**Mapping robot for teaching: product brief**

**Who and why**
- Schools and university labs teach mapping and navigation with ROS. They want a small round wheeled robot, with a scanning lidar and a tilting camera, that works on a classroom floor. We sell it from our catalogue.

**What it must do**
- Measure distances all round from 0.15 to 6 m, at least 5 scans a second.
- Look forward with a camera that is set by hand from level to at least 25° upward.
- Carry 0.2 kg on top and cruise at 0.15 m/s or more with it.
- Turn on the spot, and measure wheel travel to 0.5 mm.
- Cross 3 mm mat edges and 1:12 ramps, forward and backward.
- Drive and scan for 2.5 hours on a charge, without a customer's computer.
- Survive running into a wall at full speed.

**Limits**
- Plan: 150 mm at most in any direction, with everything at its furthest.
- Height: 125 mm. Mass without payload: 800 g.

**What it must fit**
- Customers' computers: 58 x 49 mm hole pattern, M2.5, on standoffs with 6 mm studs. They need 5 V at 1.5 A and a serial port.
- Our 12 V 2 A adapter with its 3.5 x 1.35 mm plug.
- USB-C for programming.

**Safety and surroundings**
- Dry rooms, 10 to 35 °C.
- Laser class 1 to IEC 60825-1.
- One switch stops every movement.

**Business**
- 300 a year.
- Catalogue price about 300 dollars, so there is little money for tooling.
- Teachers repair it with hand tools.
- Processes and suppliers are open.

# The design

**1. What the floor asks of the robot**

I allow 0.7 kg for the robot and 0.2 kg for its payload, so 8.8 N in all. A 1:12 ramp takes 8.8 / 12 = 0.7 N, and rolling at an assumed 5 % takes 0.4 N. The drive must push with about 1.2 N.

The hardest knock is a wall at the free speed of 0.33 m/s. Stopped within 1 mm, that is 0.33² / 0.002 = 54 m/s². The 120 g battery then pushes with 6.5 N.

**2. Lidar between the floors, payload on top**

A lidar on the roof would see everything, but would leave no place for a computer. I put it between a deck and a top plate. The price is four posts in its view.

Three aluminium plates, 125 mm across and 2 mm thick, stand 45 mm apart.
- Lower storey: battery and pad take 27.5 mm, and the lidar motor with its terminals hangs 12.5 mm below the deck. That leaves 5 mm for strap and wires.
- Upper storey: the turret ends 40.5 mm above the deck. A customer's 6 mm stud reaches 4 mm below the top plate and clears the turret by 0.5 mm as drawn. The tolerances of posts, prints and stud must still be summed; thicker washers under the upper posts would widen the gap.

Plates are laser-cut, since that needs no tool. Bought brass posts carry the load. The drum around the lower storey is printed in PETG with a 1.8 mm wall. A moulded drum would need slides for its windows, which 300 a year can't repay.

**3. Two driven wheels, one ball, one sprung skid**

Four driven wheels would scrub in every turn and spoil the measured travel. Two wheels on one axle turn on the spot.

- **Motors.** Each wheel needs 1.2 / 2 x 0.021 m = 0.013 N m. An N20 gearmotor of 100:1 gives 0.065 N m rated, at 90 rpm. With a 42 mm wheel that is 0.2 m/s.
- **Travel.** Seven magnet pole pairs on the motor shaft give 700 cycles a wheel turn, or 132 / 700 = 0.19 mm each.
- **Width.** A gearmotor is 32 mm long behind its face. With the faces level with the tyres' inner sides, 31.5 mm from the middle, the two would collide. So each gearbox sits 3.5 mm inside a dished wheel, and 6 mm remains between the motors.
- **Shaft.** The wheel's middle is 6 mm outside the gearbox. 4.4 N x 6 mm on a 3 mm shaft gives about 10 N/mm².

The battery lies ahead of the axle and keeps weight on a nylon ball at the front. The motors can still tip the robot back, as their stall thrust is 2 x 0.16 / 0.021 = 15 N, more than the tyres can grip. A second rigid support at the rear would lift the tyres wherever the floor dips. I use an acetal plunger 1 mm above the floor, on a spring of 0.5 to 1.1 N. On a ramp the ball rises up to 54 / 12 = 4.5 mm, which pushes the skid in by 4.5 x 44 / 54 - 1 = 2.7 mm of its 6.5 mm.

**4. A turret with no wire through it**

At 360 rpm the turret makes 54,000 turns in 2.5 hours. Brushes would wear and add noise to the signal. Two coils on the axis carry power up and infrared light carries data down, so the centre must stay hollow.

- **Bearing.** A 30 x 42 x 7 mm thin-section bearing surrounds the coils. Its bore decides, not its load.
- **Motor.** On the axis it would fill that centre. It stands 49 mm ahead, through a hole in the deck.
- **Belt.** A 2 mm round rubber belt on pitch diameters of 12.6 and 63 mm gives 5:1, so 1,800 rpm becomes 360. Gears would be louder and need exact centres.
- **Grip.** At 1.1 N a span, an assumed friction of 0.5 and 118° of wrap, the belt passes about 1 N, or 0.03 N m at the turret.
- **Torque.** With an estimated 60 g all at the rim, reaching speed in one second takes 0.06 x 0.033² x 37.7 = 0.0025 N m. The drive gives 0.0045 N m rated. Bearing drag must be measured.

The frame holds a warm motor against a steady belt pull, so it is moulded in PC-ABS. I estimate 16 dollars with its share of the tool, against 22 printed. Rotor and cover would need tools with slides, so they are printed in tough resin.

**5. A camera that stays where it is put**

A servo would add cost and wiring for a setting that changes once a lesson. A coiled pin through a printed hinge holds by friction. The block stops the camera level, and ears behind the drum's wall stop it at 30°.

**6. Energy, and one switch**

The rated loads take 1.14 A x 5 V / 0.9 + 2 x 0.17 A x 6 V = 8.4 W. A two-cell pack of 7.4 V and 3,000 mAh holds 22.2 Wh, and 95 % of it lasts 2.5 hours. One cell would need a step-up converter for the 6 V motors. The rocker switch feeds both the motor rail and the 5 V converter, so it stops everything.

**7. Leads kept off the tyres**

A printed tray fences the battery, stands between leads and tyres, and takes the ties. The base's three leads have 110 mm beyond their ties, so the base can stand beside the body while they are plugged in. Plugs are keyed.

**Making**
- Laser-cut: three plates, two acetal bearing retainers, the foam pad.
- Printed in PETG: drum, camera hinge, motor brackets, caster cup, skid guide, tray.
- Printed in resin: rotor, cover, optics holder.
- Turned in acetal: caster seat, skid, pulley.
- Moulded: lidar frame. Wound: skid spring.
- Bought: motors, wheels, bearing, belt, battery, camera, optics, coils, posts, fasteners. Three circuit boards are made to order.

**Assembly**
1. Build drives, skid, tray, caster and battery on the base plate.
2. Build the lidar; align and bond its optics on a jig.
3. Fit lidar, camera hinge and main board to the deck, then posts and top plate.
4. Turn it over, add the drum and camera board, and plug in the leads, the battery last.
5. Close the base with four screws.

**Service**
- Battery: four base screws, then its strap and the cable tie on its lead, which is cut and renewed.
- Wheel: the tray and the drive come out too, since the base plate's slot keeps the wheel from sliding off its shaft.
- Belt: top plate, then three cover screws; the belt lifts out.

**Check against the brief**
- Plan 150 mm: met, about 135 mm from the fully tilted camera to the switch.
- Height 125 mm: met, 110 mm over the screw heads.
- Mass 800 g: met on the estimate of 700 g.
- View all round: missed behind four posts. Each hides 4 to 6° from the laser and shades the receiver over a wider angle. A computer's lead beside a rear post hides a little more. That is the price of the payload deck. Thinner posts would only narrow the gaps. Before release I measure them on a built lidar, for laser and receiver together, and ask the buyer whether the robot may fill them by turning on the spot and joining the scans; a no would undo the place of the lidar between the floors.
- Range 0.15 to 6 m: to be tested. Scan rate: 6 a second by the belt's ratio, to be tested with the bearing's drag.
- Camera tilt: met, 0 to 30°. The pin's friction is to be tested.
- Payload 0.2 kg and 0.15 m/s: met, 0.2 m/s at rated load.
- Turning on the spot: met. Travel to 0.5 mm: met in steady driving, 0.19 mm before tyre slip; gear play when it reverses is to be tested.
- Mat edges and ramps: to be tested. The caster cup is 2.2 mm above the floor, so a 3 mm edge meets its rounded rim. If it catches there, the rim needs a longer slope.
- 2.5 hours: not shown. 0.95 x 22.2 / 8.4 = 2.5 hours rests on assumed efficiencies, even with a new pack, with no reserve for ageing. The loads must be measured, then cut or given a larger pack. A computer shortens it.
- Wall at full speed: to be tested. A fully tilted camera stands out 7 mm beyond the plates and is struck first. The knock folds it back toward level, behind the plates' edge; if that breaks it, the front needs a bumper.
- Computer: pattern and serial port met; 5 V at 1.5 A is still in doubt. The socket is meant to give up to 1.8 A. Boards that need more won't run. At 1.8 A and a nearly flat 6.4 V pack the draw is (16.3 + 2.0) / 6.4 = 2.9 A, close to the 3 A of switch and plugs and above the 2.8 A that the warm fuse is estimated to hold; at 1.5 A it is 2.6 A, too close for an estimate. Fuse, switch and plugs must be rated higher. Jammed wheels add 2 x 0.53 A x 6 / 6.4 = 1 A, which is too much for long, so the firmware must cut off a driven wheel whose encoder has stood still for half a second, which isn't in the model yet. Against a wall the tyres slip and the encoders keep counting, so the cut-off won't act. At an assumed grip of 0.8 each motor then gives 0.8 x 8.8 / 2 x 0.021 = 0.074 N m, a little over its rated 0.065 N m; whether the warm fuse holds there is to be tested. The converter will run hot and is to be tested.
- Adapter: met, the jack takes its 3.5 x 1.35 mm plug and charging takes 8.4 x 1.5 = 12.6 W, plus the charger's losses, of its 24 W.
- USB-C: open. The board's tab and the drum's 13 x 7.5 mm opening are drawn; the socket has yet to be added.
- 10 to 35 °C: to be tested.
- Laser: the module is class 1; the finished scanner is to be tested.
- One switch: met on the flat, as it cuts every drive. There is no brake, so standing still on a ramp is to be tested; if it rolls, the drives need one.
- Hand-tool repair: met for battery, drives, belt and main board, which are held by screws, a strap, cable ties and plugs. The lidar's bonded and soldered parts are changed as a unit.
- Price: not costed yet; parts and work must be added up before release. Cut plates, prints, bought wheels and a single mould serve it.

design.py (build123d, millimetres) builds the pieces and their assembly, and ends with product, the parts list, where each made piece names the folder of its shop programs. Its other words: bodies: what moves as one, the first standing still; joins: how the copies of a body hold; joints: a tree, each at 0 in the pose drawn; holds_by: the pair that keeps a setting, or hand, or load; stops: copies that meet at the end of a range; couples: gears, screws, belts and cables; rolls: how it runs on the floor; springs: their two ends; cables: drawn only; order: each copy with the way it comes from, and how far; show: about six seconds of the product at work; slack: loose by nature, but captive; along: threaded on before the wire is fixed; carries: the load of its use; yearly: how many are made in a year; spec: the ratings, loads, sizes and flows of such a product; drives: what moves each axis; tools: tool points with their payload. Part 1 of 2:

FILE: design.py
"""A round two-wheeled mapping robot with a belt-driven lidar and a tilting camera.

The camera looks along -y, +x is the robot's left, the floor is z = 0.
"""
import math

from build123d import *


# ---- Body: three plates, the drum and the posts
PLATE_D, PLATE_T = 125, 2
CLEARANCE = 12.5  # under the base plate
STOREY = 45  # clear height between two plates
BASE_TOP = CLEARANCE + PLATE_T
DECK_Z = BASE_TOP + STOREY
DECK_TOP = DECK_Z + PLATE_T
TOP_Z = DECK_TOP + STOREY
POST_XY, POST_AF, POST_STUD, POST_DEPTH = 40.7, 4.7, 8, 8
WASHER_D, WASHER_T = 6, 1  # under each upper post
UPPER_POST_L = STOREY - WASHER_T
POST_TURNS = (30, 0, 30, 0)  # how the hexagons stand when they are tight
M2_HOLE, M25_HOLE, M3_HOLE, PILOT = 2.2, 2.7, 3.4, 1.6
M2_LOOSE, M25_LOOSE = 2.4, 2.9  # where a wide pattern joins pieces from two processes
DRUM_R, DRUM_WALL = 62.3, 1.8  # wall
DRUM_IN = DRUM_R - DRUM_WALL
RIB_T, RIB_GAP, RIB_FROM = 1.2, 5.9, 56.5  # ribs that locate the drum on the lower posts
PANEL_R, PANEL_T, PANEL_W, PANEL_Z = 62, 2, 13, 26  # flats at the rear for switch and charge socket
SWITCH_ANGLE, JACK_ANGLE = 68, 112
SWITCH_CUT, SWITCH_RIM, SWITCH_DEPTH, SWITCH_TILT = (13.5, 8.5), (15, 10.5, 1.5), 10.5, 11  # 15 x 10.5 rocker switch
JACK_D, JACK_FLATS, JACK_FLANGE, JACK_L = 8, 7.3, 10.2, 12  # M8 panel socket for a 3.5 x 1.35 plug
USB_CUT = (13, 7.5)  # passes the grip of a USB-C plug
CABLE_HOLE, DECK_CABLE_HOLE, TOP_CABLE_HOLE = 6, (38, 31), (36, 36)
PI_X, PI_Y, PI_L = 24.5, 15.5, 58  # Raspberry Pi holes, 58 x 49
TOP_PAIRS = [(PI_X, PI_Y, 2.7), (PI_X, PI_Y - PI_L, 2.7), (PI_X, 27, 2.7), (5.7, 37.5, 2.2), (5.7, -9, 2.2), (9, -53, 2.2)]
TOP_SINGLES = [(-10, -23.5, 3.2), (18, -23.5, 3.2)]

# ---- Wheel drives
WHEEL_D, WHEEL_W, TRACK, AXLE_Y = 42, 19, 82, 6
AXLE_Z = WHEEL_D / 2
SHOULDER_R, TREADS, TREAD_W, TREAD_DEPTH, TREAD_BAND = 4, 18, 1.4, 1.2, 2.4
RIM_R, RIM_W, RIM_WALL, BEAD_R = 18.3, 14.4, 1.6, 15.5
HUB_BOSS_D, HUB_BOSS_Z, HUB_WEB, HUB_GRIP = 6.6, -1.6, 1.8, 0.04  # the boss runs 1.6 clear of the gearbox screws
N20_W, N20_H, N20_GEARS, N20_CAN, N20_BACK = 12, 10, 9, 15, 32  # N20 gearmotor
N20_SHAFT, N20_FLAT, N20_SHAFT_L, N20_BOSS, N20_APART = 3, 2.5, 10, 4, 9
N20_X = 35  # the gearbox's face, inside the dished wheel
ENCODER_Z, ENCODER_SOCKET_Y = -26, 5.3
BRACKET_W, BRACKET_L, BRACKET_TOP, BRACKET_FACE, BRACKET_PLAY = 15.6, 20, 6.8, 1.5, 0.3
EAR_T, EAR_W, EAR_APART, EAR_BACK, KEY_H, KEY_L = 3, 27, 21.5, 12.5, 1.2, 8
BRACKET_FLOOR = BASE_TOP - AXLE_Z
SLOT_PLAY = 1.2  # round the tyre

# ---- Caster and skid
CASTER_Y, CUP_D, CUP_Z, CUP_BOSS_D, CUP_BOSS_Z, CUP_APART = -48, 14, 2.2, 5.2, 5.5, 17.2
CUP_VENT, CUP_VENT_Z = (2.6, 0.9), 6.4
BALL_D, CUP_BORE, CUP_LIP = 9.5, 10.2, 8.8
SEAT_D, SEAT_CONE, SEAT_HOLE = 9.8, 8, 3
SEAT_Z = BALL_D / 2 * (1 + math.sqrt(2)) - SEAT_CONE / 2
# The skid is a plunger on a light spring. It gives way until the caster stands 9 higher than the wheels, and the tyres keep 3 N or more.
SKID_Y, SKID_GAP, SKID_TRAVEL = 50, 1, 6.5
SKID_D, SKID_SOLE, SKID_SLOPE, SKID_BODY, SKID_BODY_L, SKID_STEM = 16, 4, 35, 10, 16, 5
SKID_FOOT = CLEARANCE - SKID_GAP - SKID_TRAVEL
SPRING_D, SPRING_WIRE, SPRING_COILS, SPRING_FREE, SPRING_L = 6.6, 0.4, 10, 19, 14  # 0.09 N/mm: 0.5 N at rest, 1.1 N pushed in
GUIDE_D, GUIDE_PLAY, GUIDE_ROOF, GUIDE_PILOT, GUIDE_APART = 13.6, 0.3, 2, 1.8, 21
CLIP_GROOVE, CLIP_SLOT, CLIP_D, CLIP_T, STEM_END = 4, 0.75, 9, 0.7, 2.5  # DIN 6799 4
SPRING_Z = SKID_GAP + SKID_BODY_L
GUIDE_TOP = SPRING_Z + SPRING_L + GUIDE_ROOF

# ---- Battery, and the tray that fences it in, guards the tyres and holds the leads
PACK, PACK_Y, PACK_PLAY, PAD_T, STRAP_W, STRAP_T = (56, 36, 26), -26, 0.3, 1.5, 12, 1
PACK_Z = BASE_TOP + PAD_T
TRAY_T, FENCE_H, TRAY_TAB, GUARD_T, GUARD_H, GUARD_REACH = 1.6, 11, 1.6, 1.2, 27, 23.5
BULKHEAD_Y, BULKHEAD_H, TRAY_SCREW_Y = 20.5, 16.5, 18.5  # the leads' slack lies behind the bulkhead
TIE_W, TIE_T, TIE_HEAD, TIE_SPAN, TIE_Z, BATTERY_LEAD_X = 2.5, 1, (5, 3.6, 4.7), 7.6, 26.5, 22.5
WIRE_D, POWER_WIRE_D = 0.9, 1.5

# ---- Camera; the hinge's pieces are drawn about the pivot
PIVOT_Y, PIVOT_Z, TILT = -59.6, 53.5, 5
TILT_MAX = 30
WINDOW_W, WINDOW_Z, NOTCH_W, NOTCH_Z = 16.4, 37, 7.2, 34
BLOCK_W, BLOCK_FRONT, BLOCK_BACK, BLOCK_UNDER, BLOCK_SCREW_X = 15.6, -2.2, 3.3, -1.8, 5.3
FORK_W, FORK_TOP, KNUCKLE_W, KNUCKLE_R = 6.8, 2.4, 6.2, 2.1
HOLDER_W, HOLDER_FRONT, HOLDER_BACK, HOLDER_TOP, HOLDER_FOOT = 15, -2.1, 2.3, -2.6, -16
LENS_Z, LENS_D = -8.4, 7.8
CAMERA_SQUARE, CAMERA_FRONT, FLEX_W, FLEX_T, FLEX_Z, FLEX_END = 8.5, -0.7, 6, 0.2, -18.7, 2.8  # OV2640 head
PIN_D, PIN_L, LUG, LUG_T, LUG_GAP = 1.5, 14, 3, 2, 0.3
STOP_X, STOP_R, STOP_T = (4.6, 10.4), (5.2, 11), 2.2  # the holder's ears, which meet the drum's inside at full tilt
NAIL_LIP, NAIL_DEPTH = 0.9, 1.4
CAM_BOARD, CAM_BOARD_Y, CAM_BOARD_Z, CAM_SOCKET = (40.5, 1.6, 27), -50.6, 20, (-14, 24.8)  # ESP32-CAM size
FLEX_SOCKET_Z, BARB = 6, 0.4

# ---- Lidar; its pieces are drawn about the turret's axis, with heights from the deck
LIDAR_Y, MOTOR_Y = 8, -49
DRAFT, LEAST_DRAFT, ROOT_R = 1, 0.6, 0.4  # of the lidar's housings
FRAME_R, FRAME_Z, FRAME_PARTING, FRAME_TOP, FRAME_WALL, FRAME_FLOOR = 35, 7.5, 10, 17, 1.6, 9
LOBE_X, LOBE_CORNER, LOBE_NOSE = 16, -57.5, -61.5
FRONT_EAR, REAR_EAR, LIDAR_EAR_R, REAR_EAR_TOP, REAR_EAR_SPREAD, EAR_BLEND = (25, -36), (33, 18.7), 4.3, 15, 13, 1
EAR_FLOOR, EAR_BORE, EAR_RELIEF, PEG_D, PEG_L, PEG_OUT, PEG_ANGLE = 11.8, 5.4, 6.4, 1.2, 4, 3.6, 40
STANDOFF_L, STANDOFF_AF = 10, 5
CAN_D, CAN_L, CAN_HOLE = 32, 19.5, 33
CAN_BOSS, CAN_SCREWS, CAN_SHAFT, CAN_SHAFT_L = 6.2, 20, 2, 11.7  # RF-500 motor face
BELT_D, BELT_Z, BELT_LEAD, PULLEY_PITCH, ROTOR_PITCH = 2, 16.8, 0.6, 12.6, 63
PULLEY_D, PULLEY_Z, PULLEY_TOP, PULLEY_BORE, GROOVE_FLARE = 13.4, 14.2, FRAME_Z + CAN_SHAFT_L, CAN_SHAFT, 15  # pressed flush with the shaft's end
KNURL_D, KNURL_L, KNURLS = 2.1, 4.4, 12
PULLEY_HOLES, PULLEY_HOLE_D, PULLEY_HOLE_R, PULLEY_HOLE_DEPTH = 3, 1.6, 3.1, 2
BEARING_ID, BEARING_OD, BEARING_W, BEARING_Z, BEARING_BALL, BEARING_BALLS = 30, 42, 7, 11.3, 3, 22  # 6806
BEARING_TOP, SEAT_LEAD = BEARING_Z + BEARING_W, 0.4
BEARING_GRIP, BEARING_PLAY = 0.16, 0.1  # the moulded frame grips the outer race; the printed rotor slips into the inner one, with retaining compound
SEAT_WALL, OUTER_SHOULDER, INNER_SHOULDER = 1.8, 19.5, 16.3
OUTER_SCREW_R, INNER_SCREW_R, SCREW_START, BOSS_D = 24.3, 12.1, 30, 4.4
RETAINER_T, OUTER_RETAINER, INNER_RETAINER = 1.5, (39, 54), (16, 32.6)
SKIRT_R, SKIRT_Z, SKIRT_TOP = 34.3, 18.5, 22.6  # of the cover; with the cover off, the belt lifts out
WEB_Z, WEB_TOP, WEB_HOLE, HUB_IN = 22.2, 24, 12, 13.4
ROTOR_IN, ROTOR_Z, FLANGE_R, FLANGE_TOP, LIP_TOP, SPIGOT_R = 28.8, 14.6, 32.2, 15.6, 19.2, 30.8
TEETH, TOOTH_T, TOOTH_Z, TOOTH_GAP, INDEX_GAP = 15, 1.2, 10.2, 6, 9
FORK_R, FORK = ROTOR_IN + TOOTH_T / 2, (4.2, 6.4, 5.4)  # RPI-352 optical fork
COVER_R = 32.8
COVER_TOP, COVER_WALL, COVER_ROUND = 40.5, 1.6, 2.5  # it clears 6 mm studs through the top plate by 0.5
COVER_Z = SKIRT_TOP - COVER_WALL
COVER_SCREW_R, COVER_SCREW_START, WELL_D, WELL_FLOOR, COVER_BOSS_D = 24, 90, 4.4, 2.1, 7
LIDAR_BOARD_T, BASE_BOARD_R, BASE_TAB, SCAN_BOARD_R, SCAN_Z = 1.2, 27.5, (-5, 18, 34), 28.5, 27
SCAN_TOP = SCAN_Z + LIDAR_BOARD_T
OPTIC_Z, LASER_X, LASER_TOE, RECEIVER_X = 5.2, -13, 5, 11  # scan plane 95 above the floor
OPTICS_Y, OPTICS_L, OPTICS_H, OPTICS_W, OPTICS_FOOT, OPTICS_SCREW = 1, 17.5, 10.4, 12, 2.1, (22.5, 9)
OPTICS_PEGS = [(LASER_X, 14), (RECEIVER_X, 14)]
LASER_D, LASER_L, LASER_STOP, LASER_WINDOW, RECEIVER_WINDOW = 6, 14, 4, 6, 9
BARREL_D, BARREL_PITCH, BARREL_THREAD, BARREL_HEAD, FOCUS_THREAD = 8, 0.5, 7, 4, 8  # M8 x 0.5 board lens
FOCAL, BACK_FOCUS, FOCUS_AT, SENSOR_T = 16, 10.5, 2000, 1.2
LENS_Y = OPTICS_Y + SENSOR_T + BACK_FOCUS + FOCAL ** 2 / (FOCUS_AT - FOCAL) + BARREL_THREAD  # the lens's shoulder in focus; it screws 1.3 either way
LASER_PADS, COIL_PADS, WIRE_PITCH = (-13, -4), (0, -4.5), 3.6
LIDAR_SOCKET_X, GROMMET_Y, GROMMET_HOLE = -12, 50.5, 12  # the lidar's socket faces the rear, over the deck

# ---- Main board; it hangs under the deck with its parts downward, so its own x is the robot's -x
BOARD_X, BOARD_Y = 29.5, (-17.5, 46)
BOARD_T, BOARD_MARGIN, USB_TAB = 1.6, 4, (20, 57.5)
BOARD_Z = DECK_Z - STANDOFF_L
BOARD_FACE = BOARD_Z - BOARD_T
USB_Z = BOARD_FACE - 1.6
JST = {"XH": (2.5, 4.9, 5.8, 7, 9.8), "PH": (2, 3.9, 4.5, 6, 8), "ZH": (1.5, 3, 3.5, 4.5, 6)}  # pitch, ends, depth, height, mated height
SOCKETS = {  # series, ways, x, y and turn on the board
    "battery": ("XH", 3, -21, 22, 0), "switch": ("XH", 2, -21, 30, 0), "charge": ("PH", 2, 22.5, 31, 0), "payload": ("PH", 4, 20, 46, 180),
    "left motor": ("ZH", 6, -9, 38, 0), "right motor": ("ZH", 6, 9, 38, 0), "lidar": ("ZH", 4, 20, 39, 180),
    "lidar motor": ("ZH", 2, 0, -17, 0), "camera": ("ZH", 4, 19.5, -17, 0)}
SIDE_ENTRY = ("lidar motor", "camera")  # they lie flat over the battery and face the front
LIDAR_SOCKET = ("ZH", 4, -LIDAR_SOCKET_X, BASE_TAB[2] - JST["ZH"][3], 180)  # on the lidar's base board, likewise flat

UP = (Align.CENTER, Align.CENTER, Align.MIN)
CUT = Mode.SUBTRACT


def tan(degrees):
    return math.tan(math.radians(degrees))


def polar(r, degrees):
    return r * math.cos(math.radians(degrees)), r * math.sin(math.radians(degrees))


def three(r, start=SCREW_START):
    return [polar(r, start + 120 * k) for k in range(3)]


def pair(x, y):
    return [(x, y), (-x, y)]


def tangent(point, centre, r, side):
    """Where a line from the point touches the circle."""
    dx, dy = point[0] - centre[0], point[1] - centre[1]
    x, y = polar(r, math.degrees(math.atan2(dy, dx) + side * math.acos(r / math.hypot(dx, dy))))
    return centre[0] + x, centre[1] + y


POSTS = [(POST_XY, POST_XY), (POST_XY, -POST_XY), (-POST_XY, -POST_XY), (-POST_XY, POST_XY)]
LIDAR_EARS = pair(*FRONT_EAR) + pair(*REAR_EAR)
LIDAR_FEET = [(x, LIDAR_Y + y) for x, y in LIDAR_EARS]
BOARD_HOLES = [p for y in BOARD_Y for p in pair(BOARD_X, y)]
SCAN_HOLES = three(COVER_SCREW_R, COVER_SCREW_START) + pair(*OPTICS_SCREW)
BRACKET_HOLES = [p for side in (-1, 1) for p in pair(N20_X - EAR_BACK, AXLE_Y + side * EAR_APART / 2)]
MOTOR_LEAD_X = N20_X + ENCODER_Z + JST["ZH"][2] / 2
TIES = [MOTOR_LEAD_X, -MOTOR_LEAD_X, BATTERY_LEAD_X]


def rod(d, z0, z1, mode=Mode.ADD, draft=0):
    """A round feature along z, d across at z0, that narrows by its draft toward z1."""
    far = d / 2 - abs(z1 - z0) * tan(draft)
    with Locations((0, 0, min(z0, z1))):
        if draft:
            Cone(*((d / 2, far) if z0 < z1 else (far, d / 2)), abs(z1 - z0), align=UP, mode=mode)
        else:
            Cylinder(d / 2, abs(z1 - z0), align=UP, mode=mode)


def slab(xs, ys, zs, mode=Mode.ADD):
    """A square feature between two x, two y and two z; one number is a width about zero."""
    spans = [sorted(s) if isinstance(s, tuple) else (-s / 2, s / 2) for s in (xs, ys, zs)]
    with Locations(tuple((a + b) / 2 for a, b in spans)):
        Box(*(b - a for a, b in spans), mode=mode)


def profile(*points):
    """A half section (r, z) to revolve about z."""
    with BuildSketch(Plane.XZ) as section:
        Polygon(*points, align=None)
    return section.sketch


def corners_at(shape, z):
    """The edges of a solid that lie at height z."""
    return shape.edges().filter_by(lambda edge: abs(edge.bounding_box().min.Z - z) < 0.01 and edge.bounding_box().size.Z < 0.01)


def along_y(x, z, y=0, toe=0):
    """A place whose z looks along +y."""
    return Pos(x, y, z) * Rot(0, 0, -toe) * Rot(-90, 0, 0)


# ================================================================ Body

def make_base_plate():
    with BuildPart() as plate:
        with BuildSketch():
            Circle(PLATE_D / 2)
            with Locations(*pair(TRACK / 2, AXLE_Y)):  # wheel slots
                RectangleRounded(WHEEL_W + 2 * SLOT_PLAY, WHEEL_D + SLOT_PLAY, 2.5, mode=CUT)
            with Locations(*pair(N20_X, AXLE_Y)):  # notches for the brackets' keys
                RectangleRounded(2 * KEY_L + 0.4, BRACKET_W + 0.3, 0.3, mode=CUT)
            with Locations(*pair((PACK[0] + STRAP_T) / 2, PACK_Y)):  # strap slots
                SlotOverall(STRAP_W + 3, STRAP_T + 1, rotation=90, mode=CUT)
            with Locations((0, SKID_Y)):  # seat for the skid's guide
                Circle((GUIDE_D + GUIDE_PLAY) / 2, mode=CUT)
            with Locations(*POSTS):
                Circle(M3_HOLE / 2, mode=CUT)
            with Locations(*BRACKET_HOLES, *pair(CUP_APART / 2, CASTER_Y), *pair(GUIDE_APART / 2, SKID_Y), (0, TRAY_SCREW_Y)):
                Circle(M2_LOOSE / 2, mode=CUT)
        extrude(amount=PLATE_T)
    return plate.part


def make_deck():
    with BuildPart() as deck:
        with BuildSketch():
            Circle(PLATE_D / 2)
            with Locations((0, LIDAR_Y + MOTOR_Y)):
                Circle(CAN_HOLE / 2, mode=CUT)
            with Locations((LIDAR_SOCKET_X, GROMMET_Y)):  # the lidar's lead
                Circle(GROMMET_HOLE / 2, mode=CUT)
            with Locations(*pair(*DECK_CABLE_HOLE)):
                Circle(CABLE_HOLE / 2, mode=CUT)
            with Locations(*POSTS):
                Circle(M3_HOLE / 2, mode=CUT)
            with Locations(*LIDAR_FEET, *BOARD_HOLES):
                Circle(M25_LOOSE / 2, mode=CUT)
            with Locations(*pair(BLOCK_SCREW_X, PIVOT_Y)):
                Circle(M2_HOLE / 2, mode=CUT)
        extrude(amount=PLATE_T)
    return deck.part


def make_top_plate():
    with BuildPart() as plate:
        with BuildSketch():
            Circle(PLATE_D / 2)
            with Locations(*POSTS):
                Circle(M3_HOLE / 2, mode=CUT)
            with Locations(*pair(*TOP_CABLE_HOLE)):
                Circle(CABLE_HOLE / 2, mode=CUT)
            for x, y, d in TOP_PAIRS:
                with Locations(*pair(x, y)):
                    Circle(d / 2, mode=CUT)
            for x, y, d in TOP_SINGLES:
                with Locations((x, y)):
                    Circle(d / 2, mode=CUT)
        extrude(amount=PLATE_T)
    return plate.part


def make_drum():
    wide, thick, high = CAM_BOARD
    panel_z, outside, edge, slot = PANEL_Z - BASE_TOP, DRUM_R + 1, CAM_BOARD_Z - BASE_TOP, thick + 0.3
    wall, sill, rest = -DRUM_IN - 0.5, WINDOW_Z - BASE_TOP, PIVOT_Y + HOLDER_BACK + LUG_GAP
    with BuildPart() as drum:
        with BuildSketch():
            Circle(DRUM_R)
            Circle(DRUM_IN, mode=CUT)
            with PolarLocations(0, 4, 45):  # a rib on either side of each post
                with Locations((RIB_FROM, (RIB_GAP + RIB_T) / 2), (RIB_FROM, -(RIB_GAP + RIB_T) / 2)):
                    Rectangle(DRUM_IN + 0.5 - RIB_FROM, RIB_T, align=(Align.MIN, Align.CENTER))
            for angle in (SWITCH_ANGLE, JACK_ANGLE):  # flats behind the switch and the socket
                with PolarLocations(PANEL_R - PANEL_T, 1, angle):
                    Rectangle(1, PANEL_W, align=(Align.MIN, Align.CENTER))
        extrude(amount=STOREY)
        for side in (-1, 1):  # guides for the camera board, closed at the top
            slab((side * (wide / 2 - 1.5), side * (wide / 2 + 2)), (-57.8, CAM_BOARD_Y + 2.5), (0, edge + high + 1.8))
        with BuildSketch(Plane.XZ.offset(-CAM_BOARD_Y)):  # their slot; the guides spring apart, and two barbs snap under the board
            Polygon((0, 0), (wide / 2 + 0.4, 0), (wide / 2 - BARB, edge - 0.5), (wide / 2 - BARB, edge), (wide / 2 + 0.2, edge),
                    (wide / 2 + 0.2, edge + high + 0.2), (0, edge + high + 0.2), align=None)
            mirror(about=Plane.YZ)
        extrude(amount=slot / 2, both=True, mode=CUT)
        slab(2 * STOP_X[1] + 1, (wall, PIVOT_Y), (sill, STOREY))  # flat on which the holder's ears stop
        slab(WINDOW_W, (-outside, -DRUM_IN + 2), (sill, STOREY), CUT)
        with BuildSketch(Plane.YZ):  # two lugs behind the camera holder take a finger's push off its hinge
            Polygon((wall, sill), (rest, sill), (rest, sill + LUG), (rest + LUG_T, sill + LUG), (rest + LUG_T, sill), (wall, sill - rest - LUG_T + wall), align=None)
        extrude(amount=HOLDER_W / 2, both=True)
        slab(NOTCH_W, (-outside, -DRUM_IN + 2), (NOTCH_Z - BASE_TOP, STOREY), CUT)
        slab(NOTCH_W, (-DRUM_IN, rest + LUG_T), (0, STOREY), CUT)
        with Locations(panel(SWITCH_ANGLE, panel_z)):
            slab(SWITCH_RIM[0] + 0.6, SWITCH_RIM[1] + 0.6, (0, 1), CUT)
            slab(SWITCH_CUT[0] + 0.2, SWITCH_CUT[1], (-PANEL_T - 1, 1), CUT)  # longer for a 2 mm panel
        with Locations(panel(JACK_ANGLE, panel_z)):
            rod(JACK_FLANGE + 0.6, 0, 1, CUT)
        with BuildSketch(Plane(panel(JACK_ANGLE, panel_z))):
            Circle(JACK_D / 2 + 0.15)
            Rectangle(2 * JACK_D, JACK_FLATS + 0.3, mode=Mode.INTERSECT)
        extrude(amount=PANEL_T + 1, both=True, mode=CUT)
        with BuildSketch(Plane(panel(90, USB_Z - BASE_TOP))):
            RectangleRounded(USB_CUT[1], USB_CUT[0], 2.5)
        extrude(amount=PANEL_T + 1, both=True, mode=CUT)
    return drum.part


def panel(angle, z):
    """A place on the drum's outside; its z looks outward and its x upward."""
    return Plane(origin=(*polar(PANEL_R, angle), z), x_dir=(0, 0, 1), z_dir=(*polar(1, angle), 0)).location


def make_standoff(af, length, thread, depth):
    with BuildPart() as standoff:
        rod(1.18 * af, 0, length)
        chamfer(standoff.edges().filter_by(GeomType.CIRCLE), 0.08 * af)
        with BuildSketch():
            RegularPolygon(af / 2, 6, major_radius=False, rotation=30)
        extrude(amount=length, mode=Mode.INTERSECT)
        rod(thread, 0, depth, CUT)
        rod(thread, length - depth, length, CUT)
    return standoff.part


def make_upper_post():
    with BuildPart() as post:
        add(make_standoff(POST_AF, UPPER_POST_L, 3, POST_DEPTH))
        rod(3, -POST_STUD, POST_DEPTH)
        chamfer(post.edges().group_by(Axis.Z)[0], 0.3)
    return post.part


def make_post_washer():
    with BuildPart() as washer:
        rod(WASHER_D, 0, WASHER_T)
        rod(3, 0, WASHER_T, CUT)  # it clings to the stud
    return washer.part


# ================================================================ Wheel drives; z is the shaft, y is up

def make_motor_bracket():
    with BuildPart() as bracket:
        with BuildSketch(Plane.XY.offset(BRACKET_FACE)) as sleeve:
            with Locations((0, BRACKET_FLOOR)):
                Rectangle(BRACKET_W, BRACKET_TOP - BRACKET_FLOOR, align=(Align.CENTER, Align.MIN))
            fillet(sleeve.vertices().group_by(Axis.Y)[-1], 1.5)
        extrude(amount=-BRACKET_FACE - BRACKET_L)
        slab(BRACKET_W, (BRACKET_FLOOR - KEY_H, BRACKET_FLOOR), (-KEY_L, BRACKET_FACE))  # key that squares it to the base plate
        start, flare = -3.5, (EAR_W - BRACKET_W) / 2
        with BuildSketch(Plane.XZ.offset(-BRACKET_FLOOR)):  # ears, which grow at 45 degrees
            Polygon((BRACKET_W / 2, start), (-BRACKET_W / 2, start), (-EAR_W / 2, start - flare), (-EAR_W / 2, -BRACKET_L),
                    (EAR_W / 2, -BRACKET_L), (EAR_W / 2, start - flare), align=None)
        extrude(amount=EAR_T, dir=(0, 1, 0))
        slab(N20_W + BRACKET_PLAY, N20_H + BRACKET_PLAY, (-BRACKET_L, 0), CUT)
        mouth = bracket.faces().sort_by(Axis.Z)[0].inner_wires()[0]
        chamfer(mouth.edges(), 0.4)
        rod(N20_BOSS + 0.3, 0, BRACKET_FACE, CUT)
        with Locations(*pair(N20_APART / 2, 0)):
            rod(1.9, 0, BRACKET_FACE, CUT)
        with Locations(*[along_y(x, z) for x, z in pair(EAR_APART / 2, -EAR_BACK)]):
            rod(M2_LOOSE, BRACKET_FLOOR, BRACKET_FLOOR + EAR_T, CUT)
    return bracket.part


def make_wheel_hub():
    half, inside, web = RIM_W / 2, RIM_R - RIM_WALL, N20_X + N20_SHAFT_L - TRACK / 2
    with BuildPart() as hub:
        revolve(profile((0, HUB_BOSS_Z), (HUB_BOSS_D / 2, HUB_BOSS_Z), (HUB_BOSS_D / 2, web), (inside, web), (inside, -half), (RIM_R, -half), (RIM_R, half),
                        (inside, half), (inside, web + HUB_WEB), (0, web + HUB_WEB)), Axis.Z)
        fillet(corners_at(hub, web) + corners_at(hub, web + HUB_WEB), ROOT_R)
        with BuildSketch(Plane.XY.offset(HUB_BOSS_Z)):  # D bore that grips the 3 mm N20 shaft, which stops on the web
            Circle((N20_SHAFT - HUB_GRIP) / 2)
            with Locations((0, N20_FLAT - N20_SHAFT / 2 - HUB_GRIP / 2)):
                Rectangle(N20_SHAFT, N20_SHAFT, align=(Align.CENTER, Align.MIN), mode=CUT)
        extrude(amount=web - HUB_BOSS_Z, mode=CUT)
        rod(N20_SHAFT + 0.7, HUB_BOSS_Z, HUB_BOSS_Z + 1, CUT, 45)
        rod(PILOT, web, web + HUB_WEB, CUT)  # vent
    return hub.part


def make_tyre():
    half, rim = WHEEL_W / 2, RIM_W / 2
    with BuildPart() as tyre:
        with BuildSketch(Plane.XZ) as section:  # its two beads hold the rim between them
            Polygon((BEAD_R, -half), (WHEEL_D / 2, -half), (WHEEL_D / 2, half), (BEAD_R, half), (BEAD_R, rim), (RIM_R, rim), (RIM_R, -rim), (BEAD_R, -rim), align=None)
            fillet(section.vertices().group_by(Axis.X)[-1], SHOULDER_R)
        revolve(axis=Axis.Z)
        for side in (-1, 1):  # tread grooves, staggered
            with BuildSketch(Plane.XY.offset(side * TREAD_BAND / 2)):
                with PolarLocations(WHEEL_D / 2, TREADS, side * 90 / TREADS):
                    Rectangle(2 * TREAD_DEPTH, TREAD_W)
            extrude(amount=side * half, mode=CUT)
    return tyre.part


def make_wheel_motor():
    end = -N20_GEARS - N20_CAN
    with BuildPart() as motor:
        slab(N20_W, N20_H, (-1.5, 0))
        slab(N20_W, N20_H, (-N20_GEARS, 1 - N20_GEARS))
        with Locations((N20_W / 2 - 1.1, 1.1 - N20_H / 2), (1.1 - N20_W / 2, N20_H / 2 - 1.1)):
            rod(2, 0.5 - N20_GEARS, -0.5)
        with Locations((-1.8, -1.8)):
            rod(5.8, 0.8 - N20_GEARS, 4 - N20_GEARS)
        rod(N20_BOSS, 0, 0.8)
        rod(N20_SHAFT + 0.06, -2, 2, CUT)
        with Locations(*pair(N20_APART / 2, 0)):
            rod(1.6, -2, 0, CUT)
        with BuildSketch(Plane.XY.offset(-N20_GEARS)):
            Circle(N20_W / 2)
            Rectangle(N20_W + 1, N20_H, mode=Mode.INTERSECT)
        extrude(amount=-N20_CAN)
        rod(5, end - 1, end)
        with Locations(*pair(4, 0)):  # terminals, soldered to the encoder's board
            slab(0.4, 1.8, (ENCODER_Z, end))
    return motor.part


def make_wheel_shaft():
    with BuildPart() as shaft:
        rod(N20_SHAFT, -4.5, N20_SHAFT_L)
        chamfer(shaft.edges().group_by(Axis.Z)[-1], 0.3)
        slab(N20_SHAFT, (N20_FLAT - N20_SHAFT / 2, N20_SHAFT), (1, N20_SHAFT_L), CUT)
        with BuildSketch(Plane.XY.offset(-4.5)):  # the last gear
            Circle(3.3)
            with PolarLocations(3.5, 22):
                Rectangle(0.9, 0.5)
        extrude(amount=2.4)
    return shaft.part


def make_wheel_encoder():
    with BuildPart() as encoder:
        slab(N20_W, (-N20_H / 2, N20_H), (ENCODER_Z - 1, ENCODER_Z))
        with Locations(*pair(2.8, 2.8)):  # Hall sensors
            slab(2.9, 1.6, (ENCODER_Z - 1.8, ENCODER_Z - 1))
        rod(1, -N20_BACK, ENCODER_Z)
        rod(7.6, -N20_BACK, 3 - N20_BACK)  # magnet, seven pole pairs
    return encoder.part


# ================================================================ Caster, skid, battery

def make_caster_cup():
    with BuildPart() as cup:
        rod(CUP_D, CUP_Z, CLEARANCE)
        fillet(cup.edges().group_by(Axis.Z)[0], 1.7)
        with BuildSketch(Plane.XY.offset(CUP_BOSS_Z)):
            SlotCenterToCenter(CUP_APART, CUP_BOSS_D)
        extrude(amount=CLEARANCE - CUP_BOSS_Z)
        revolve(profile((0, CUP_Z), (CUP_LIP / 2, CUP_Z), (CUP_BORE / 2, BALL_D / 2 - 0.6), (CUP_BORE / 2, CLEARANCE), (0, CLEARANCE)), Axis.Z, mode=CUT)
        with Locations(*pair(CUP_APART / 2, 0)):
            rod(PILOT, CUP_BOSS_Z, CLEARANCE, CUT)
        with PolarLocations(CUP_D / 2, 4, 45):  # slots that let dust out
            slab(CUP_D - CUP_LIP, CUP_VENT[0], (CUP_VENT_Z, CUP_VENT_Z + CUP_VENT[1]), CUT)
    return cup.part


def make_caster_seat():
    high = CLEARANCE - SEAT_Z
    with BuildPart() as seat:
        rod(SEAT_D, 0, high)
        chamfer(seat.edges().group_by(Axis.Z)[0], 0.3)
        rod(SEAT_CONE, 0, (SEAT_CONE - SEAT_HOLE) / 2, CUT, 45)
        rod(SEAT_HOLE, 0, high, CUT)
    return seat.part


def make_caster_ball():
    with BuildPart() as ball:
        Sphere(BALL_D / 2)
    return ball.part


def make_skid():
    """Drawn on its sole. The cone lifts it onto an edge when the robot backs up."""
    clip = GUIDE_TOP - SKID_GAP
    with BuildPart() as skid:
        revolve(profile((0, 0), (SKID_SOLE / 2, 0), (SKID_D / 2, (SKID_D - SKID_SOLE) / 2 * tan(SKID_SLOPE)), (SKID_D / 2, SKID_FOOT), (0, SKID_FOOT)), Axis.Z)
        rod(SKID_BODY, SKID_FOOT, SKID_BODY_L)
        chamfer(skid.edges().group_by(Axis.Z)[-1], 0.3)
        rod(SKID_STEM, SKID_BODY_L, clip + STEM_END)
        chamfer(skid.edges().group_by(Axis.Z)[-1], 0.5)
        revolve(profile((CLIP_GROOVE / 2, clip), (SKID_STEM, clip), (SKID_STEM, clip + CLIP_SLOT), (CLIP_GROOVE / 2, clip + CLIP_SLOT)), Axis.Z, mode=CUT)
    return skid.part


def make_skid_guide():
    """Drawn on the base plate's top."""
    top, bore = GUIDE_TOP - BASE_TOP, SKID_BODY + GUIDE_PLAY
    with BuildPart() as guide:
        rod(GUIDE_D, -GUIDE_PILOT, top)
        chamfer(guide.edges().group_by(Axis.Z)[0], 0.3)
        with BuildSketch():
            SlotCenterToCenter(GUIDE_APART, CUP_BOSS_D)
        extrude(amount=top)
        rod(bore, -GUIDE_PILOT, top - GUIDE_ROOF, CUT)
        rod(bore + 0.8, -GUIDE_PILOT, 1 - GUIDE_PILOT, CUT, 45)
        rod(SKID_STEM + GUIDE_PLAY, 0, top, CUT)
        rod(SKID_STEM + GUIDE_PLAY + 0.4, top - GUIDE_ROOF, top - 1, CUT, 45)
        with Locations(*pair(GUIDE_APART / 2, 0)):
            rod(PILOT, 0, 8, CUT)
    return guide.part


def make_skid_spring():
    with BuildPart() as spring:
        rod(SPRING_D, 0, SPRING_L)
        rod(SPRING_D - 2 * SPRING_WIRE, 0, SPRING_L, CUT)
    return spring.part


def make_skid_clip():
    with BuildPart() as clip:
        with BuildSketch():
            Circle(CLIP_D / 2)
            Circle(CLIP_GROOVE / 2, mode=CUT)
            Polygon((0, 0), polar(CLIP_D, 90 - 30), polar(CLIP_D, 90 + 30), align=None, mode=CUT)
        extrude(amount=CLIP_T)
    return clip.part


def make_tray():
    """Drawn on the base plate's top."""
    front, rear, guard = PACK_Y - PACK[1] / 2 - PACK_PLAY, PACK_Y + PACK[1] / 2 + PACK_PLAY, PACK[0] / 2 + PACK_PLAY
    side, nose = guard + STRAP_T, AXLE_Y - GUARD_REACH
    arch, roof, ear, inner = BRACKET_W / 2 + 0.5, BRACKET_TOP - BRACKET_FLOOR + 0.5, EAR_T + 0.5, N20_X - BRACKET_L - 0.5
    with BuildPart() as tray:
        with BuildSketch(Plane.YZ.offset(guard)):  # guard beside each tyre, arched over the motor bracket
            with Locations((AXLE_Y, 0)):
                Polygon((-GUARD_REACH, 0), (-arch - 3.5, 0), (-arch - 3.5, ear), (-arch, ear + 3.5), (-arch, roof), (4 - arch, roof + 4), (arch - 4, roof + 4),
                        (arch, roof), (arch, ear + 3.5), (arch + 3.5, ear), (arch + 3.5, 0), (GUARD_REACH, 0), (GUARD_REACH, GUARD_H - 10),
                        (GUARD_REACH - 10, GUARD_H), (10 - GUARD_REACH, GUARD_H), (-GUARD_REACH, GUARD_H - 10), align=None)
        extrude(amount=GUARD_T, dir=(1, 0, 0))
        slab((side, side + GUARD_T), (front - TRAY_T, nose + GUARD_T), (0, FENCE_H))  # the fence passes outside the strap
        slab((guard, side), (nose, nose + GUARD_T), (0, FENCE_H))
        slab((0, side), (front - TRAY_T, front), (0, FENCE_H))
        slab((0, guard), (rear, rear + GUARD_T), (0, FENCE_H))
        with BuildSketch(Plane.XZ.offset(-rear)):  # arch over the bracket's ear
            Polygon((inner, 0), (guard - 1, 0), (guard - 1, ear), (guard - 3.5, ear + 2.5), (inner + 2.5, ear + 2.5), (inner, ear), align=None)
        extrude(amount=GUARD_T, dir=(0, 1, 0), mode=CUT)
        slab((0, guard), (BULKHEAD_Y, BULKHEAD_Y + TRAY_T), (0, BULKHEAD_H))
        slab((0, CUP_APART / 2 + 3), (CASTER_Y - 2.8, front), (0, TRAY_TAB))  # tab under the caster's screws
        mirror(about=Plane.YZ)
        chamfer([e for e in corners_at(tray, FENCE_H) if min(abs(e.center().Y - y) for y in (front, rear)) < 0.01], 0.5)
        with Locations((0, TRAY_SCREW_Y)):
            rod(CUP_BOSS_D, 0, 8)
            rod(PILOT, 0, 8, CUT)
        with Locations(*pair(CUP_APART / 2, CASTER_Y)):
            rod(M2_LOOSE, 0, TRAY_TAB, CUT)
        with Locations(*[(x + dx, BULKHEAD_Y, TIE_Z - BASE_TOP) for x in TIES for dx, _ in pair((TIE_SPAN + TIE_T) / 2, 0)]):
            slab(TIE_T + 1, (0, TRAY_T), TIE_W + 1, CUT)
    return tray.part


def make_cable_tie(wire):
    """Drawn on the bulkhead's front, closed round it and a flat lead."""
    deep = TRAY_T + wire
    with BuildPart() as tie:
        with BuildSketch():
            with Locations((0, deep / 2)):
                RectangleRounded(TIE_SPAN + 2 * TIE_T, deep + 2 * TIE_T, TIE_T + 0.4)
                RectangleRounded(TIE_SPAN, deep, 0.4, mode=CUT)
        extrude(amount=TIE_W / 2, both=True)
        slab(TIE_HEAD[0], (-TIE_HEAD[1], 0), TIE_HEAD[2])
    return tie.part


def make_battery_pad():
    with BuildPart() as pad:
        with BuildSketch():
            RectangleRounded(PACK[0] - 2, PACK[1] - 2, 2)
        extrude(amount=PAD_T)
    return pad.part


def make_battery():
    with BuildPart() as pack:
        Box(*PACK, align=UP)
        fillet(pack.edges().filter_by(Axis.Y), 2)
    return pack.part


def make_strap():
    top = PACK_Z + PACK[2] - CLEARANCE
    with BuildPart() as strap:
        with BuildSketch(Plane.XZ):
            for out, mode in ((STRAP_T, Mode.ADD), (0, CUT)):
                with BuildSketch(Plane.XY, mode=mode) as loop:
                    with Locations((0, top / 2)):
                        Rectangle(PACK[0] + 2 * out, top + 2 * out)
                    fillet(loop.vertices().group_by(Axis.Y)[-1], 2 + out)
                    fillet(loop.vertices().group_by(Axis.Y)[0], 0.5 + out)
        extrude(amount=STRAP_W / 2, both=True)
    return strap.part


# ================================================================ Camera

def make_camera_block():
    top, heel = DECK_Z - PIVOT_Z, 1.3
    with BuildPart() as block:
        with BuildSketch(Plane.YZ) as side:  # the heel stops the holder upright
            Polygon((BLOCK_FRONT, BLOCK_UNDER), (heel, BLOCK_UNDER), (heel, HOLDER_TOP), (BLOCK_BACK, HOLDER_TOP), (BLOCK_BACK, top), (BLOCK_FRONT, top), align=None)
            fillet(side.vertices().group_by(Axis.X)[0].sort_by(Axis.Y)[0], 1.6)
        extrude(amount=BLOCK_W / 2, both=True)
        slab(FORK_W, 10, (HOLDER_TOP, FORK_TOP), CUT)
        with Locations((0, LIDAR_Y + MOTOR_Y - PIVOT_Y)):  # room for the lidar motor
            rod(CAN_HOLE, HOLDER_TOP, top, CUT)
        with Locations(*pair(BLOCK_SCREW_X, 0)):
            rod(PILOT, top - 4.5, top, CUT)
        Cylinder(PIN_D / 2, BLOCK_W, rotation=(0, 90, 0), mode=CUT)
    return block.part


def make_camera_holder():
    pocket = CAMERA_SQUARE + 0.2
    near, far = (polar(r, TILT_MAX - 90) for r in STOP_R)  # this line stands upright at full tilt
    with BuildPart() as holder:
        slab(HOLDER_W, (HOLDER_FRONT, HOLDER_BACK), (HOLDER_FOOT, HOLDER_TOP))
        with BuildSketch(Plane.YZ):  # knuckle
            Circle(KNUCKLE_R)
            Rectangle(2 * KNUCKLE_R, -HOLDER_TOP, align=(Align.CENTER, Align.MAX))
        extrude(amount=KNUCKLE_W / 2, both=True)
        for side in (-1, 1):  # arms, and on them the ears that reach behind the drum's wall
            for start, end, root in ((STOP_X[0], HOLDER_W / 2, (HOLDER_BACK, HOLDER_BACK)), (HOLDER_W / 2, STOP_X[1], (near[0], far[0]))):
                with BuildSketch(Plane.YZ.offset(side * start)) as ear:
                    Polygon((root[0], near[1]), (root[1], far[1]), (far[0] + STOP_T, far[1]), (near[0] + STOP_T, near[1]), align=None)
                    chamfer(ear.vertices().sort_by(Axis.X)[-1], 0.9)
                extrude(amount=end - start, dir=(side, 0, 0))
        slab(3, (HOLDER_FRONT, HOLDER_FRONT + 0.4), (-1.6, -0.4), CUT)  # notch in the knuckle
        slab(pocket, (CAMERA_FRONT, HOLDER_BACK), (LENS_Z - pocket / 2, LENS_Z + pocket / 2), CUT)
        slab(FLEX_W + 0.6, (0, HOLDER_BACK), (HOLDER_FOOT, LENS_Z), CUT)  # way out for the flex
        slab(FLEX_W + 0.6, (HOLDER_FRONT + NAIL_LIP, 0), (HOLDER_FOOT, HOLDER_FOOT + NAIL_DEPTH), CUT)  # a nail hooks behind this lip to tilt it
        with Locations(along_y(0, LENS_Z)):
            rod(LENS_D + 0.4, HOLDER_FRONT, CAMERA_FRONT, CUT)
        Cylinder(PIN_D / 2, KNUCKLE_W, rotation=(0, 90, 0), mode=CUT)
    return holder.part


def make_hinge_pin():
    with BuildPart() as pin:
        rod(PIN_D + 0.1, -PIN_L / 2, PIN_L / 2)
        chamfer(pin.edges().filter_by(GeomType.CIRCLE), 0.15)
        rod(PIN_D - 0.3, -PIN_L / 2, PIN_L / 2, CUT)
    return pin.part


def make_camera_head():
    with BuildPart() as head:
        slab(CAMERA_SQUARE, (CAMERA_FRONT, HOLDER_BACK), (LENS_Z - CAMERA_SQUARE / 2, LENS_Z + CAMERA_SQUARE / 2))
        with Locations(along_y(0, LENS_Z)):
            rod(LENS_D, HOLDER_FRONT, CAMERA_FRONT)
            rod(4.4, HOLDER_FRONT, HOLDER_FRONT + 0.4, CUT, 60)
            rod(3, HOLDER_FRONT, CAMERA_FRONT, CUT)
    return head.part


def make_camera_lens():
    with BuildPart() as lens:
        with Locations(along_y(0, LENS_Z)):
            rod(3, HOLDER_FRONT + 0.2, CAMERA_FRONT)
        fillet(lens.edges().group_by(Axis.Y)[0], 0.5)
    return lens.part


def make_camera_flex():
    y, top, bend = 0.4, LENS_Z - CAMERA_SQUARE / 2, 1.2
    with BuildPart() as flex:  # its stiffened root, which folds inward through the notch
        with BuildSketch(Plane.YZ) as side:
            Polygon((y, top), (y, FLEX_Z), (FLEX_END, FLEX_Z), (FLEX_END, FLEX_Z + FLEX_T), (y + FLEX_T, FLEX_Z + FLEX_T), (y + FLEX_T, top), align=None)
            fillet(side.vertices().sort_by_distance((y, FLEX_Z))[0], bend)
            fillet(side.vertices().sort_by_distance((y + FLEX_T, FLEX_Z + FLEX_T))[0], bend - FLEX_T)
        extrude(amount=FLEX_W / 2, both=True)
    return flex.part


def make_camera_board():
    wide, thick, high = CAM_BOARD
    with BuildPart() as board:
        slab(wide, thick, (0, high))
        slab((-17, 1), (-thick / 2 - 3.1, -thick / 2), (4, 20))  # Wi-Fi module, toward the drum's wall
        slab(16, (thick / 2, thick / 2 + 2), (FLEX_SOCKET_Z, FLEX_SOCKET_Z + 5))  # 24-way flex socket, 0.5 pitch; its mouth faces the drum's open end
    return board.part


# ================================================================ Lidar

def frame_outline(z, inset=0):
    corner = (LOBE_X, LOBE_CORNER)
    touch = tangent(corner, (0, 0), FRAME_R, 1)
    with BuildSketch(Plane.XY.offset(z)) as outline:
        with BuildLine():
            ThreePointArc((-LOBE_X, LOBE_CORNER), (0, LOBE_NOSE), corner)
            Line(corner, touch)
            ThreePointArc(touch, (0, FRAME_R), (-touch[0], touch[1]))
            Line((-touch[0], touch[1]), (-LOBE_X, LOBE_CORNER))
        make_face()
        if inset:
            offset(amount=-inset, kind=Kind.INTERSECTION)
    return outline.sketch


def rear_ear_outline(centre, r, root, spread, z):
    """A round end of radius r that widens to its root on the frame's wall."""
    angle = math.degrees(math.atan2(centre[1], centre[0]))
    a, b = (polar(root, angle + side * spread) for side in (-1, 1))
    ta, tb = tangent(a, centre, r, 1), tangent(b, centre, r, -1)
    with BuildSketch(Plane.XY.offset(z)) as outline:
        with BuildLine():
            Polyline(tb, b, a, ta)
            ThreePointArc(ta, polar(math.hypot(*centre) + r, angle), tb)
        make_face()
    return outline.sketch


def make_lidar_frame():
    seat, lean = (BEARING_OD - BEARING_GRIP) / 2, (BEARING_W - SEAT_LEAD) * tan(LEAST_DRAFT)
    with BuildPart() as room:
        extrude(frame_outline(FRAME_TOP, FRAME_WALL), FRAME_FLOOR - FRAME_TOP, taper=DRAFT)
        with Locations(*pair(*FRONT_EAR)):
            rod(2 * LIDAR_EAR_R + 0.2, FRAME_FLOOR, FRAME_TOP, CUT, DRAFT)
    with BuildPart() as frame:
        with BuildSketch(Plane.XY.offset(FRAME_PARTING)) as rim:  # the front ears blend into the wall
            add(frame_outline(0))
            with Locations(*pair(*FRONT_EAR)):
                Circle(LIDAR_EAR_R)
            fillet([v for v in rim.vertices() if abs(math.dist((abs(v.X), v.Y), FRONT_EAR) - LIDAR_EAR_R) < 0.01], EAR_BLEND)
        extrude(amount=FRAME_TOP - FRAME_PARTING, taper=DRAFT)
        extrude(frame_outline(FRAME_PARTING), FRAME_Z - FRAME_PARTING, taper=DRAFT)
        for centre in pair(*REAR_EAR):
            extrude(rear_ear_outline(centre, LIDAR_EAR_R, FRAME_R - 0.8, REAR_EAR_SPREAD, FRAME_PARTING), REAR_EAR_TOP - FRAME_PARTING, dir=(0, 0, 1), taper=DRAFT)
            extrude(rear_ear_outline(centre, EAR_BORE / 2, FRAME_R + 0.4, REAR_EAR_SPREAD / 2, REAR_EAR_TOP), REAR_EAR_TOP - EAR_FLOOR, dir=(0, 0, -1), taper=DRAFT, mode=CUT)
        add(room.part, mode=CUT)
        x, y = polar(PEG_OUT, PEG_ANGLE)
        with Locations(*pair(REAR_EAR[0] + x, REAR_EAR[1] + y)):
            rod(PEG_D, FRAME_PARTING, FRAME_PARTING - PEG_L, draft=DRAFT)
        with Locations(*LIDAR_EARS):
            rod(M25_LOOSE, FRAME_PARTING, EAR_FLOOR, CUT)
        with Locations(*pair(*FRONT_EAR)):
            rod(EAR_BORE, FRAME_TOP, EAR_FLOOR, CUT, DRAFT)
            rod(EAR_RELIEF, FRAME_Z, FRAME_PARTING, CUT, DRAFT)
        rod(2 * (FRAME_R - FRAME_WALL + BELT_LEAD), FRAME_TOP, FRAME_TOP - BELT_LEAD, CUT, 45)  # lets the belt past the rotor's lip
        rod(2 * (seat + SEAT_WALL), FRAME_FLOOR, BEARING_TOP, draft=DRAFT)  # bearing seat and its screw bosses
        with Locations(*three(OUTER_SCREW_R)):
            rod(BOSS_D + 0.3, FRAME_FLOOR, BEARING_TOP, draft=DRAFT)
        fillet(corners_at(frame, FRAME_FLOOR), ROOT_R)
        with Locations(*three(OUTER_SCREW_R)):
            for mouth in (FRAME_Z, BEARING_TOP):
                rod(PILOT, mouth, (FRAME_Z + BEARING_TOP) / 2, CUT, LEAST_DRAFT)
        revolve(profile((0, FRAME_Z), (OUTER_SHOULDER - 0.1, FRAME_Z), (OUTER_SHOULDER, BEARING_Z), (seat, BEARING_Z),
                        (seat + lean, BEARING_TOP - SEAT_LEAD), (seat + SEAT_LEAD, BEARING_TOP), (0, BEARING_TOP)), Axis.Z, mode=CUT)
        with Locations((0, FORK_R)):  # window for the optical fork
            slab(FORK[0] + 0.6, FORK[1] + 0.4, (FRAME_Z, FRAME_FLOOR), CUT)
        with Locations((0, MOTOR_Y)):
            rod(CAN_BOSS + 0.1, FRAME_Z, FRAME_FLOOR, CUT)
            with Locations(*pair(CAN_SCREWS / 2, 0)):
                rod(M25_HOLE, FRAME_Z, FRAME_FLOOR, CUT)
    return frame.part

def make_lidar_rotor():
    hub, floor, belt = (BEARING_ID - BEARING_PLAY) / 2, (ROTOR_PITCH - BELT_D) / 2, ROTOR_PITCH / 2
    groove, lean = 0.55 * BELT_D, 0.1
    with BuildPart() as rotor:
        with BuildSketch(Plane.XZ):
            with BuildLine():
                Polyline((belt, BELT_Z + groove), (belt - lean, LIP_TOP), (SPIGOT_R, LIP_TOP), (SPIGOT_R - lean, WEB_TOP),  # lip, and spigot for the cover
                         (WEB_HOLE / 2, WEB_TOP), (WEB_HOLE / 2, WEB_Z), (HUB_IN - 2 * lean, WEB_Z), (HUB_IN, BEARING_Z),
                         (hub - SEAT_LEAD, BEARING_Z), (hub, BEARING_Z + SEAT_LEAD), (hub, BEARING_TOP),  # bearing seat
                         (INNER_SHOULDER - lean, BEARING_TOP), (INNER_SHOULDER, WEB_Z), (ROTOR_IN - 2 * lean, WEB_Z), (ROTOR_IN, ROTOR_Z),
                         (FLANGE_R - lean, ROTOR_Z), (FLANGE_R, FLANGE_TOP), (belt, BELT_Z - groove))
                ThreePointArc((belt, BELT_Z - groove), (floor, BELT_Z), (belt, BELT_Z + groove))
            make_face()
        revolve(axis=Axis.Z)
        fillet(corners_at(rotor, WEB_Z).sort_by(SortBy.RADIUS)[1:], ROOT_R)
        fillet(corners_at(rotor, LIP_TOP).sort_by(SortBy.RADIUS)[0], ROOT_R)
        revolve(profile((ROTOR_IN, ROTOR_Z), (ROTOR_IN + lean, TOOTH_Z), (ROTOR_IN + TOOTH_T - lean, TOOTH_Z), (ROTOR_IN + TOOTH_T, ROTOR_Z)), Axis.Z)
        with BuildSketch(Plane.XY.offset(TOOTH_Z)):  # encoder teeth; one wider gap is the index
            with PolarLocations(FORK_R, TEETH):
                Rectangle(4, TOOTH_GAP)
            with Locations((FORK_R, 0)):
                Rectangle(4, INDEX_GAP)
        extrude(amount=ROTOR_Z - TOOTH_Z, taper=DRAFT, mode=CUT)
        with Locations(*three(INNER_SCREW_R)):
            rod(BOSS_D, WEB_Z, BEARING_Z, draft=LEAST_DRAFT)
            rod(PILOT, BEARING_Z, WEB_TOP, CUT)
        with Locations(*SCAN_HOLES):
            rod(BOSS_D, WEB_TOP, SCAN_Z, draft=DRAFT)
        fillet([e for e in corners_at(rotor, WEB_TOP) if abs(e.radius - BOSS_D / 2) < 0.01], ROOT_R)
        with Locations(*SCAN_HOLES):
            rod(PILOT, SCAN_Z, WEB_Z, CUT)
    return rotor.part


def cover_windows():
    """Place and diameter of the laser's and the receiver's window."""
    laser = LASER_X + (COVER_R - OPTICS_Y - OPTICS_L / 2) * tan(LASER_TOE)
    return [(along_y(x, SCAN_TOP + OPTIC_Z), d) for x, d in ((laser, LASER_WINDOW), (RECEIVER_X, RECEIVER_WINDOW))]


def make_lidar_cover():
    with BuildPart() as room:
        rod(2 * (COVER_R - COVER_WALL), COVER_Z, COVER_TOP - COVER_WALL, draft=LEAST_DRAFT)
        fillet(room.edges().group_by(Axis.Z)[-1], COVER_ROUND - COVER_WALL)
        rod(2 * (SKIRT_R - COVER_WALL), SKIRT_Z, COVER_Z, draft=DRAFT)
        fillet(corners_at(room, COVER_Z).sort_by(SortBy.RADIUS)[-1], ROOT_R)
    with BuildPart() as cover:
        rod(2 * COVER_R, COVER_Z, COVER_TOP, draft=LEAST_DRAFT)
        fillet(cover.edges().group_by(Axis.Z)[-1], COVER_ROUND)
        rod(2 * SKIRT_R, SKIRT_Z, SKIRT_TOP, draft=DRAFT)
        fillet(corners_at(cover, SKIRT_TOP).sort_by(SortBy.RADIUS)[-1], 2 * ROOT_R)
        fillet(corners_at(cover, SKIRT_TOP).sort_by(SortBy.RADIUS)[0], ROOT_R)
        add(room.part, mode=CUT)
        with Locations(*three(COVER_SCREW_R, COVER_SCREW_START)):  # screw wells
            rod(COVER_BOSS_D, COVER_TOP - COVER_WALL, SCAN_TOP, draft=DRAFT)
        fillet(corners_at(cover, COVER_TOP - COVER_WALL).sort_by(SortBy.RADIUS)[:3], ROOT_R)
        with Locations(*three(COVER_SCREW_R, COVER_SCREW_START)):
            rod(WELL_D + 0.3, COVER_TOP, SCAN_TOP + WELL_FLOOR, CUT, DRAFT)
            rod(M2_LOOSE, SCAN_TOP, SCAN_TOP + WELL_FLOOR, CUT)
        fillet(corners_at(cover, SCAN_TOP + WELL_FLOOR).sort_by(SortBy.RADIUS)[3:], ROOT_R / 2)
        for place, d in cover_windows():
            with Locations(place):
                rod(d, COVER_R, COVER_R - 9, CUT, DRAFT)
    return cover.part


def make_retainer(diameters, screw_r):
    with BuildPart() as ring:
        with BuildSketch():
            Circle(diameters[1] / 2)
            Circle(diameters[0] / 2, mode=CUT)
            with Locations(*three(screw_r)):
                Circle(M2_LOOSE / 2, mode=CUT)
        extrude(amount=RETAINER_T)
    return ring.part


def make_outer_retainer():
    return make_retainer(OUTER_RETAINER, OUTER_SCREW_R)


def make_inner_retainer():
    return make_retainer(INNER_RETAINER, INNER_SCREW_R)


def make_pulley():
    """Drawn about the belt's plane."""
    top, pitch, out = PULLEY_TOP - BELT_Z, PULLEY_PITCH / 2, PULLEY_D / 2 + 1
    x, z = polar(BELT_D / 2, 90 + GROOVE_FLARE)
    mouth = z + (out - pitch - x) * tan(GROOVE_FLARE)
    with BuildPart() as pulley:
        rod(PULLEY_D, PULLEY_Z - BELT_Z, top)
        chamfer(pulley.edges().group_by(Axis.Z)[-1], 0.3)
        with BuildSketch(Plane.XZ):
            with BuildLine():
                Polyline((pitch + x, z), (out, mouth), (out, -mouth), (pitch + x, -z))
                ThreePointArc((pitch + x, -z), (pitch - BELT_D / 2, 0), (pitch + x, z))
            make_face()
        revolve(axis=Axis.Z, mode=CUT)
        rod(PULLEY_BORE, PULLEY_Z - BELT_Z, top, CUT)
        with PolarLocations(PULLEY_HOLE_R, PULLEY_HOLES, -90):
            rod(PULLEY_HOLE_D, top - PULLEY_HOLE_DEPTH, top, CUT)
    return pulley.part


def make_belt():
    big, small = ROTOR_PITCH / 2, PULLEY_PITCH / 2
    slope = math.degrees(math.asin((big - small) / MOTOR_Y))
    a, b = polar(big, slope), (polar(small, slope)[0], MOTOR_Y + polar(small, slope)[1])
    with BuildPart() as belt:
        with BuildLine() as middle:
            Line(b, a)
            ThreePointArc(a, (0, big), (-a[0], a[1]))
            Line((-a[0], a[1]), (-b[0], b[1]))
            ThreePointArc((-b[0], b[1]), (0, MOTOR_Y - small), b)
        with BuildSketch(Plane(origin=(*b, 0), z_dir=(a[0] - b[0], a[1] - b[1], 0))):
            Circle(BELT_D / 2)
        sweep(path=middle.wire())
    return belt.part


def make_lidar_motor():
    with BuildPart() as motor:
        rod(CAN_D, -CAN_L, 0)
        fillet(motor.edges().group_by(Axis.Z)[-1], 0.9)
        rod(CAN_BOSS, -CAN_L - 1.2, 1.5)
        rod(CAN_SHAFT + 0.04, -3, 1.5, CUT)
        with Locations(*pair(CAN_SCREWS / 2, 0)):
            rod(2.5, -3.5, 0, CUT)
        with Locations(*pair(8, 0)):  # terminals
            slab(0.4, 2.4, (-CAN_L - 2.5, -CAN_L))
    return motor.part


def make_lidar_shaft():
    with BuildPart() as shaft:
        rod(CAN_SHAFT, -2.9, CAN_SHAFT_L)
        chamfer(shaft.edges().group_by(Axis.Z)[-1], 0.3)
        with BuildSketch(Plane.XY.offset(CAN_SHAFT_L - 0.4)):  # straight knurl
            with PolarLocations(KNURL_D / 2 - 0.15, KNURLS):
                RegularPolygon(0.15, 4)
        extrude(amount=-KNURL_L)
    return shaft.part


BALL_CIRCLE = (BEARING_ID + BEARING_OD) / 2


def make_race(bore, outside):
    with BuildPart() as race:
        with BuildSketch(Plane.XZ) as section:
            with Locations(((bore + outside) / 4, BEARING_W / 2)):
                Rectangle((outside - bore) / 2, BEARING_W)
            chamfer(section.vertices(), 0.3)
            with Locations((BALL_CIRCLE / 2, BEARING_W / 2)):
                Circle(BEARING_BALL * 0.52, mode=CUT)
        revolve(axis=Axis.Z)
    return race.part


def make_bearing_balls():
    with BuildPart() as balls:
        rod(BALL_CIRCLE + 1, BEARING_W / 2 - 0.6, BEARING_W / 2 + 1.8)  # cage
        rod(BALL_CIRCLE - 1, 0, BEARING_W, CUT)
        with Locations((0, 0, BEARING_W / 2)):
            with PolarLocations(BALL_CIRCLE / 2, BEARING_BALLS):
                Sphere(BEARING_BALL / 2)
    return balls.part


def make_fixed_coil():
    high = WEB_Z - 1 - FRAME_Z
    with BuildPart() as coil:  # on a ferrite tube, through which the infrared link shines
        rod(10, 0, high)
        rod(14, BEARING_Z - FRAME_Z, high)
        rod(6, 0, high, CUT)
    return coil.part


def make_turning_coil():
    with BuildPart() as coil:
        rod(2 * INNER_SCREW_R - BOSS_D - 0.1, 0, WEB_Z - BEARING_Z)
        rod(15.6, 0, WEB_Z - BEARING_Z, CUT)
    return coil.part


def make_optical_fork():
    with BuildPart() as fork:
        Box(*FORK, align=UP)
        slab(FORK[0], 3, (1.6, FORK[2]), CUT)
    return fork.part


def laser_place():
    return along_y(LASER_X, OPTIC_Z, OPTICS_Y + OPTICS_L / 2, LASER_TOE)
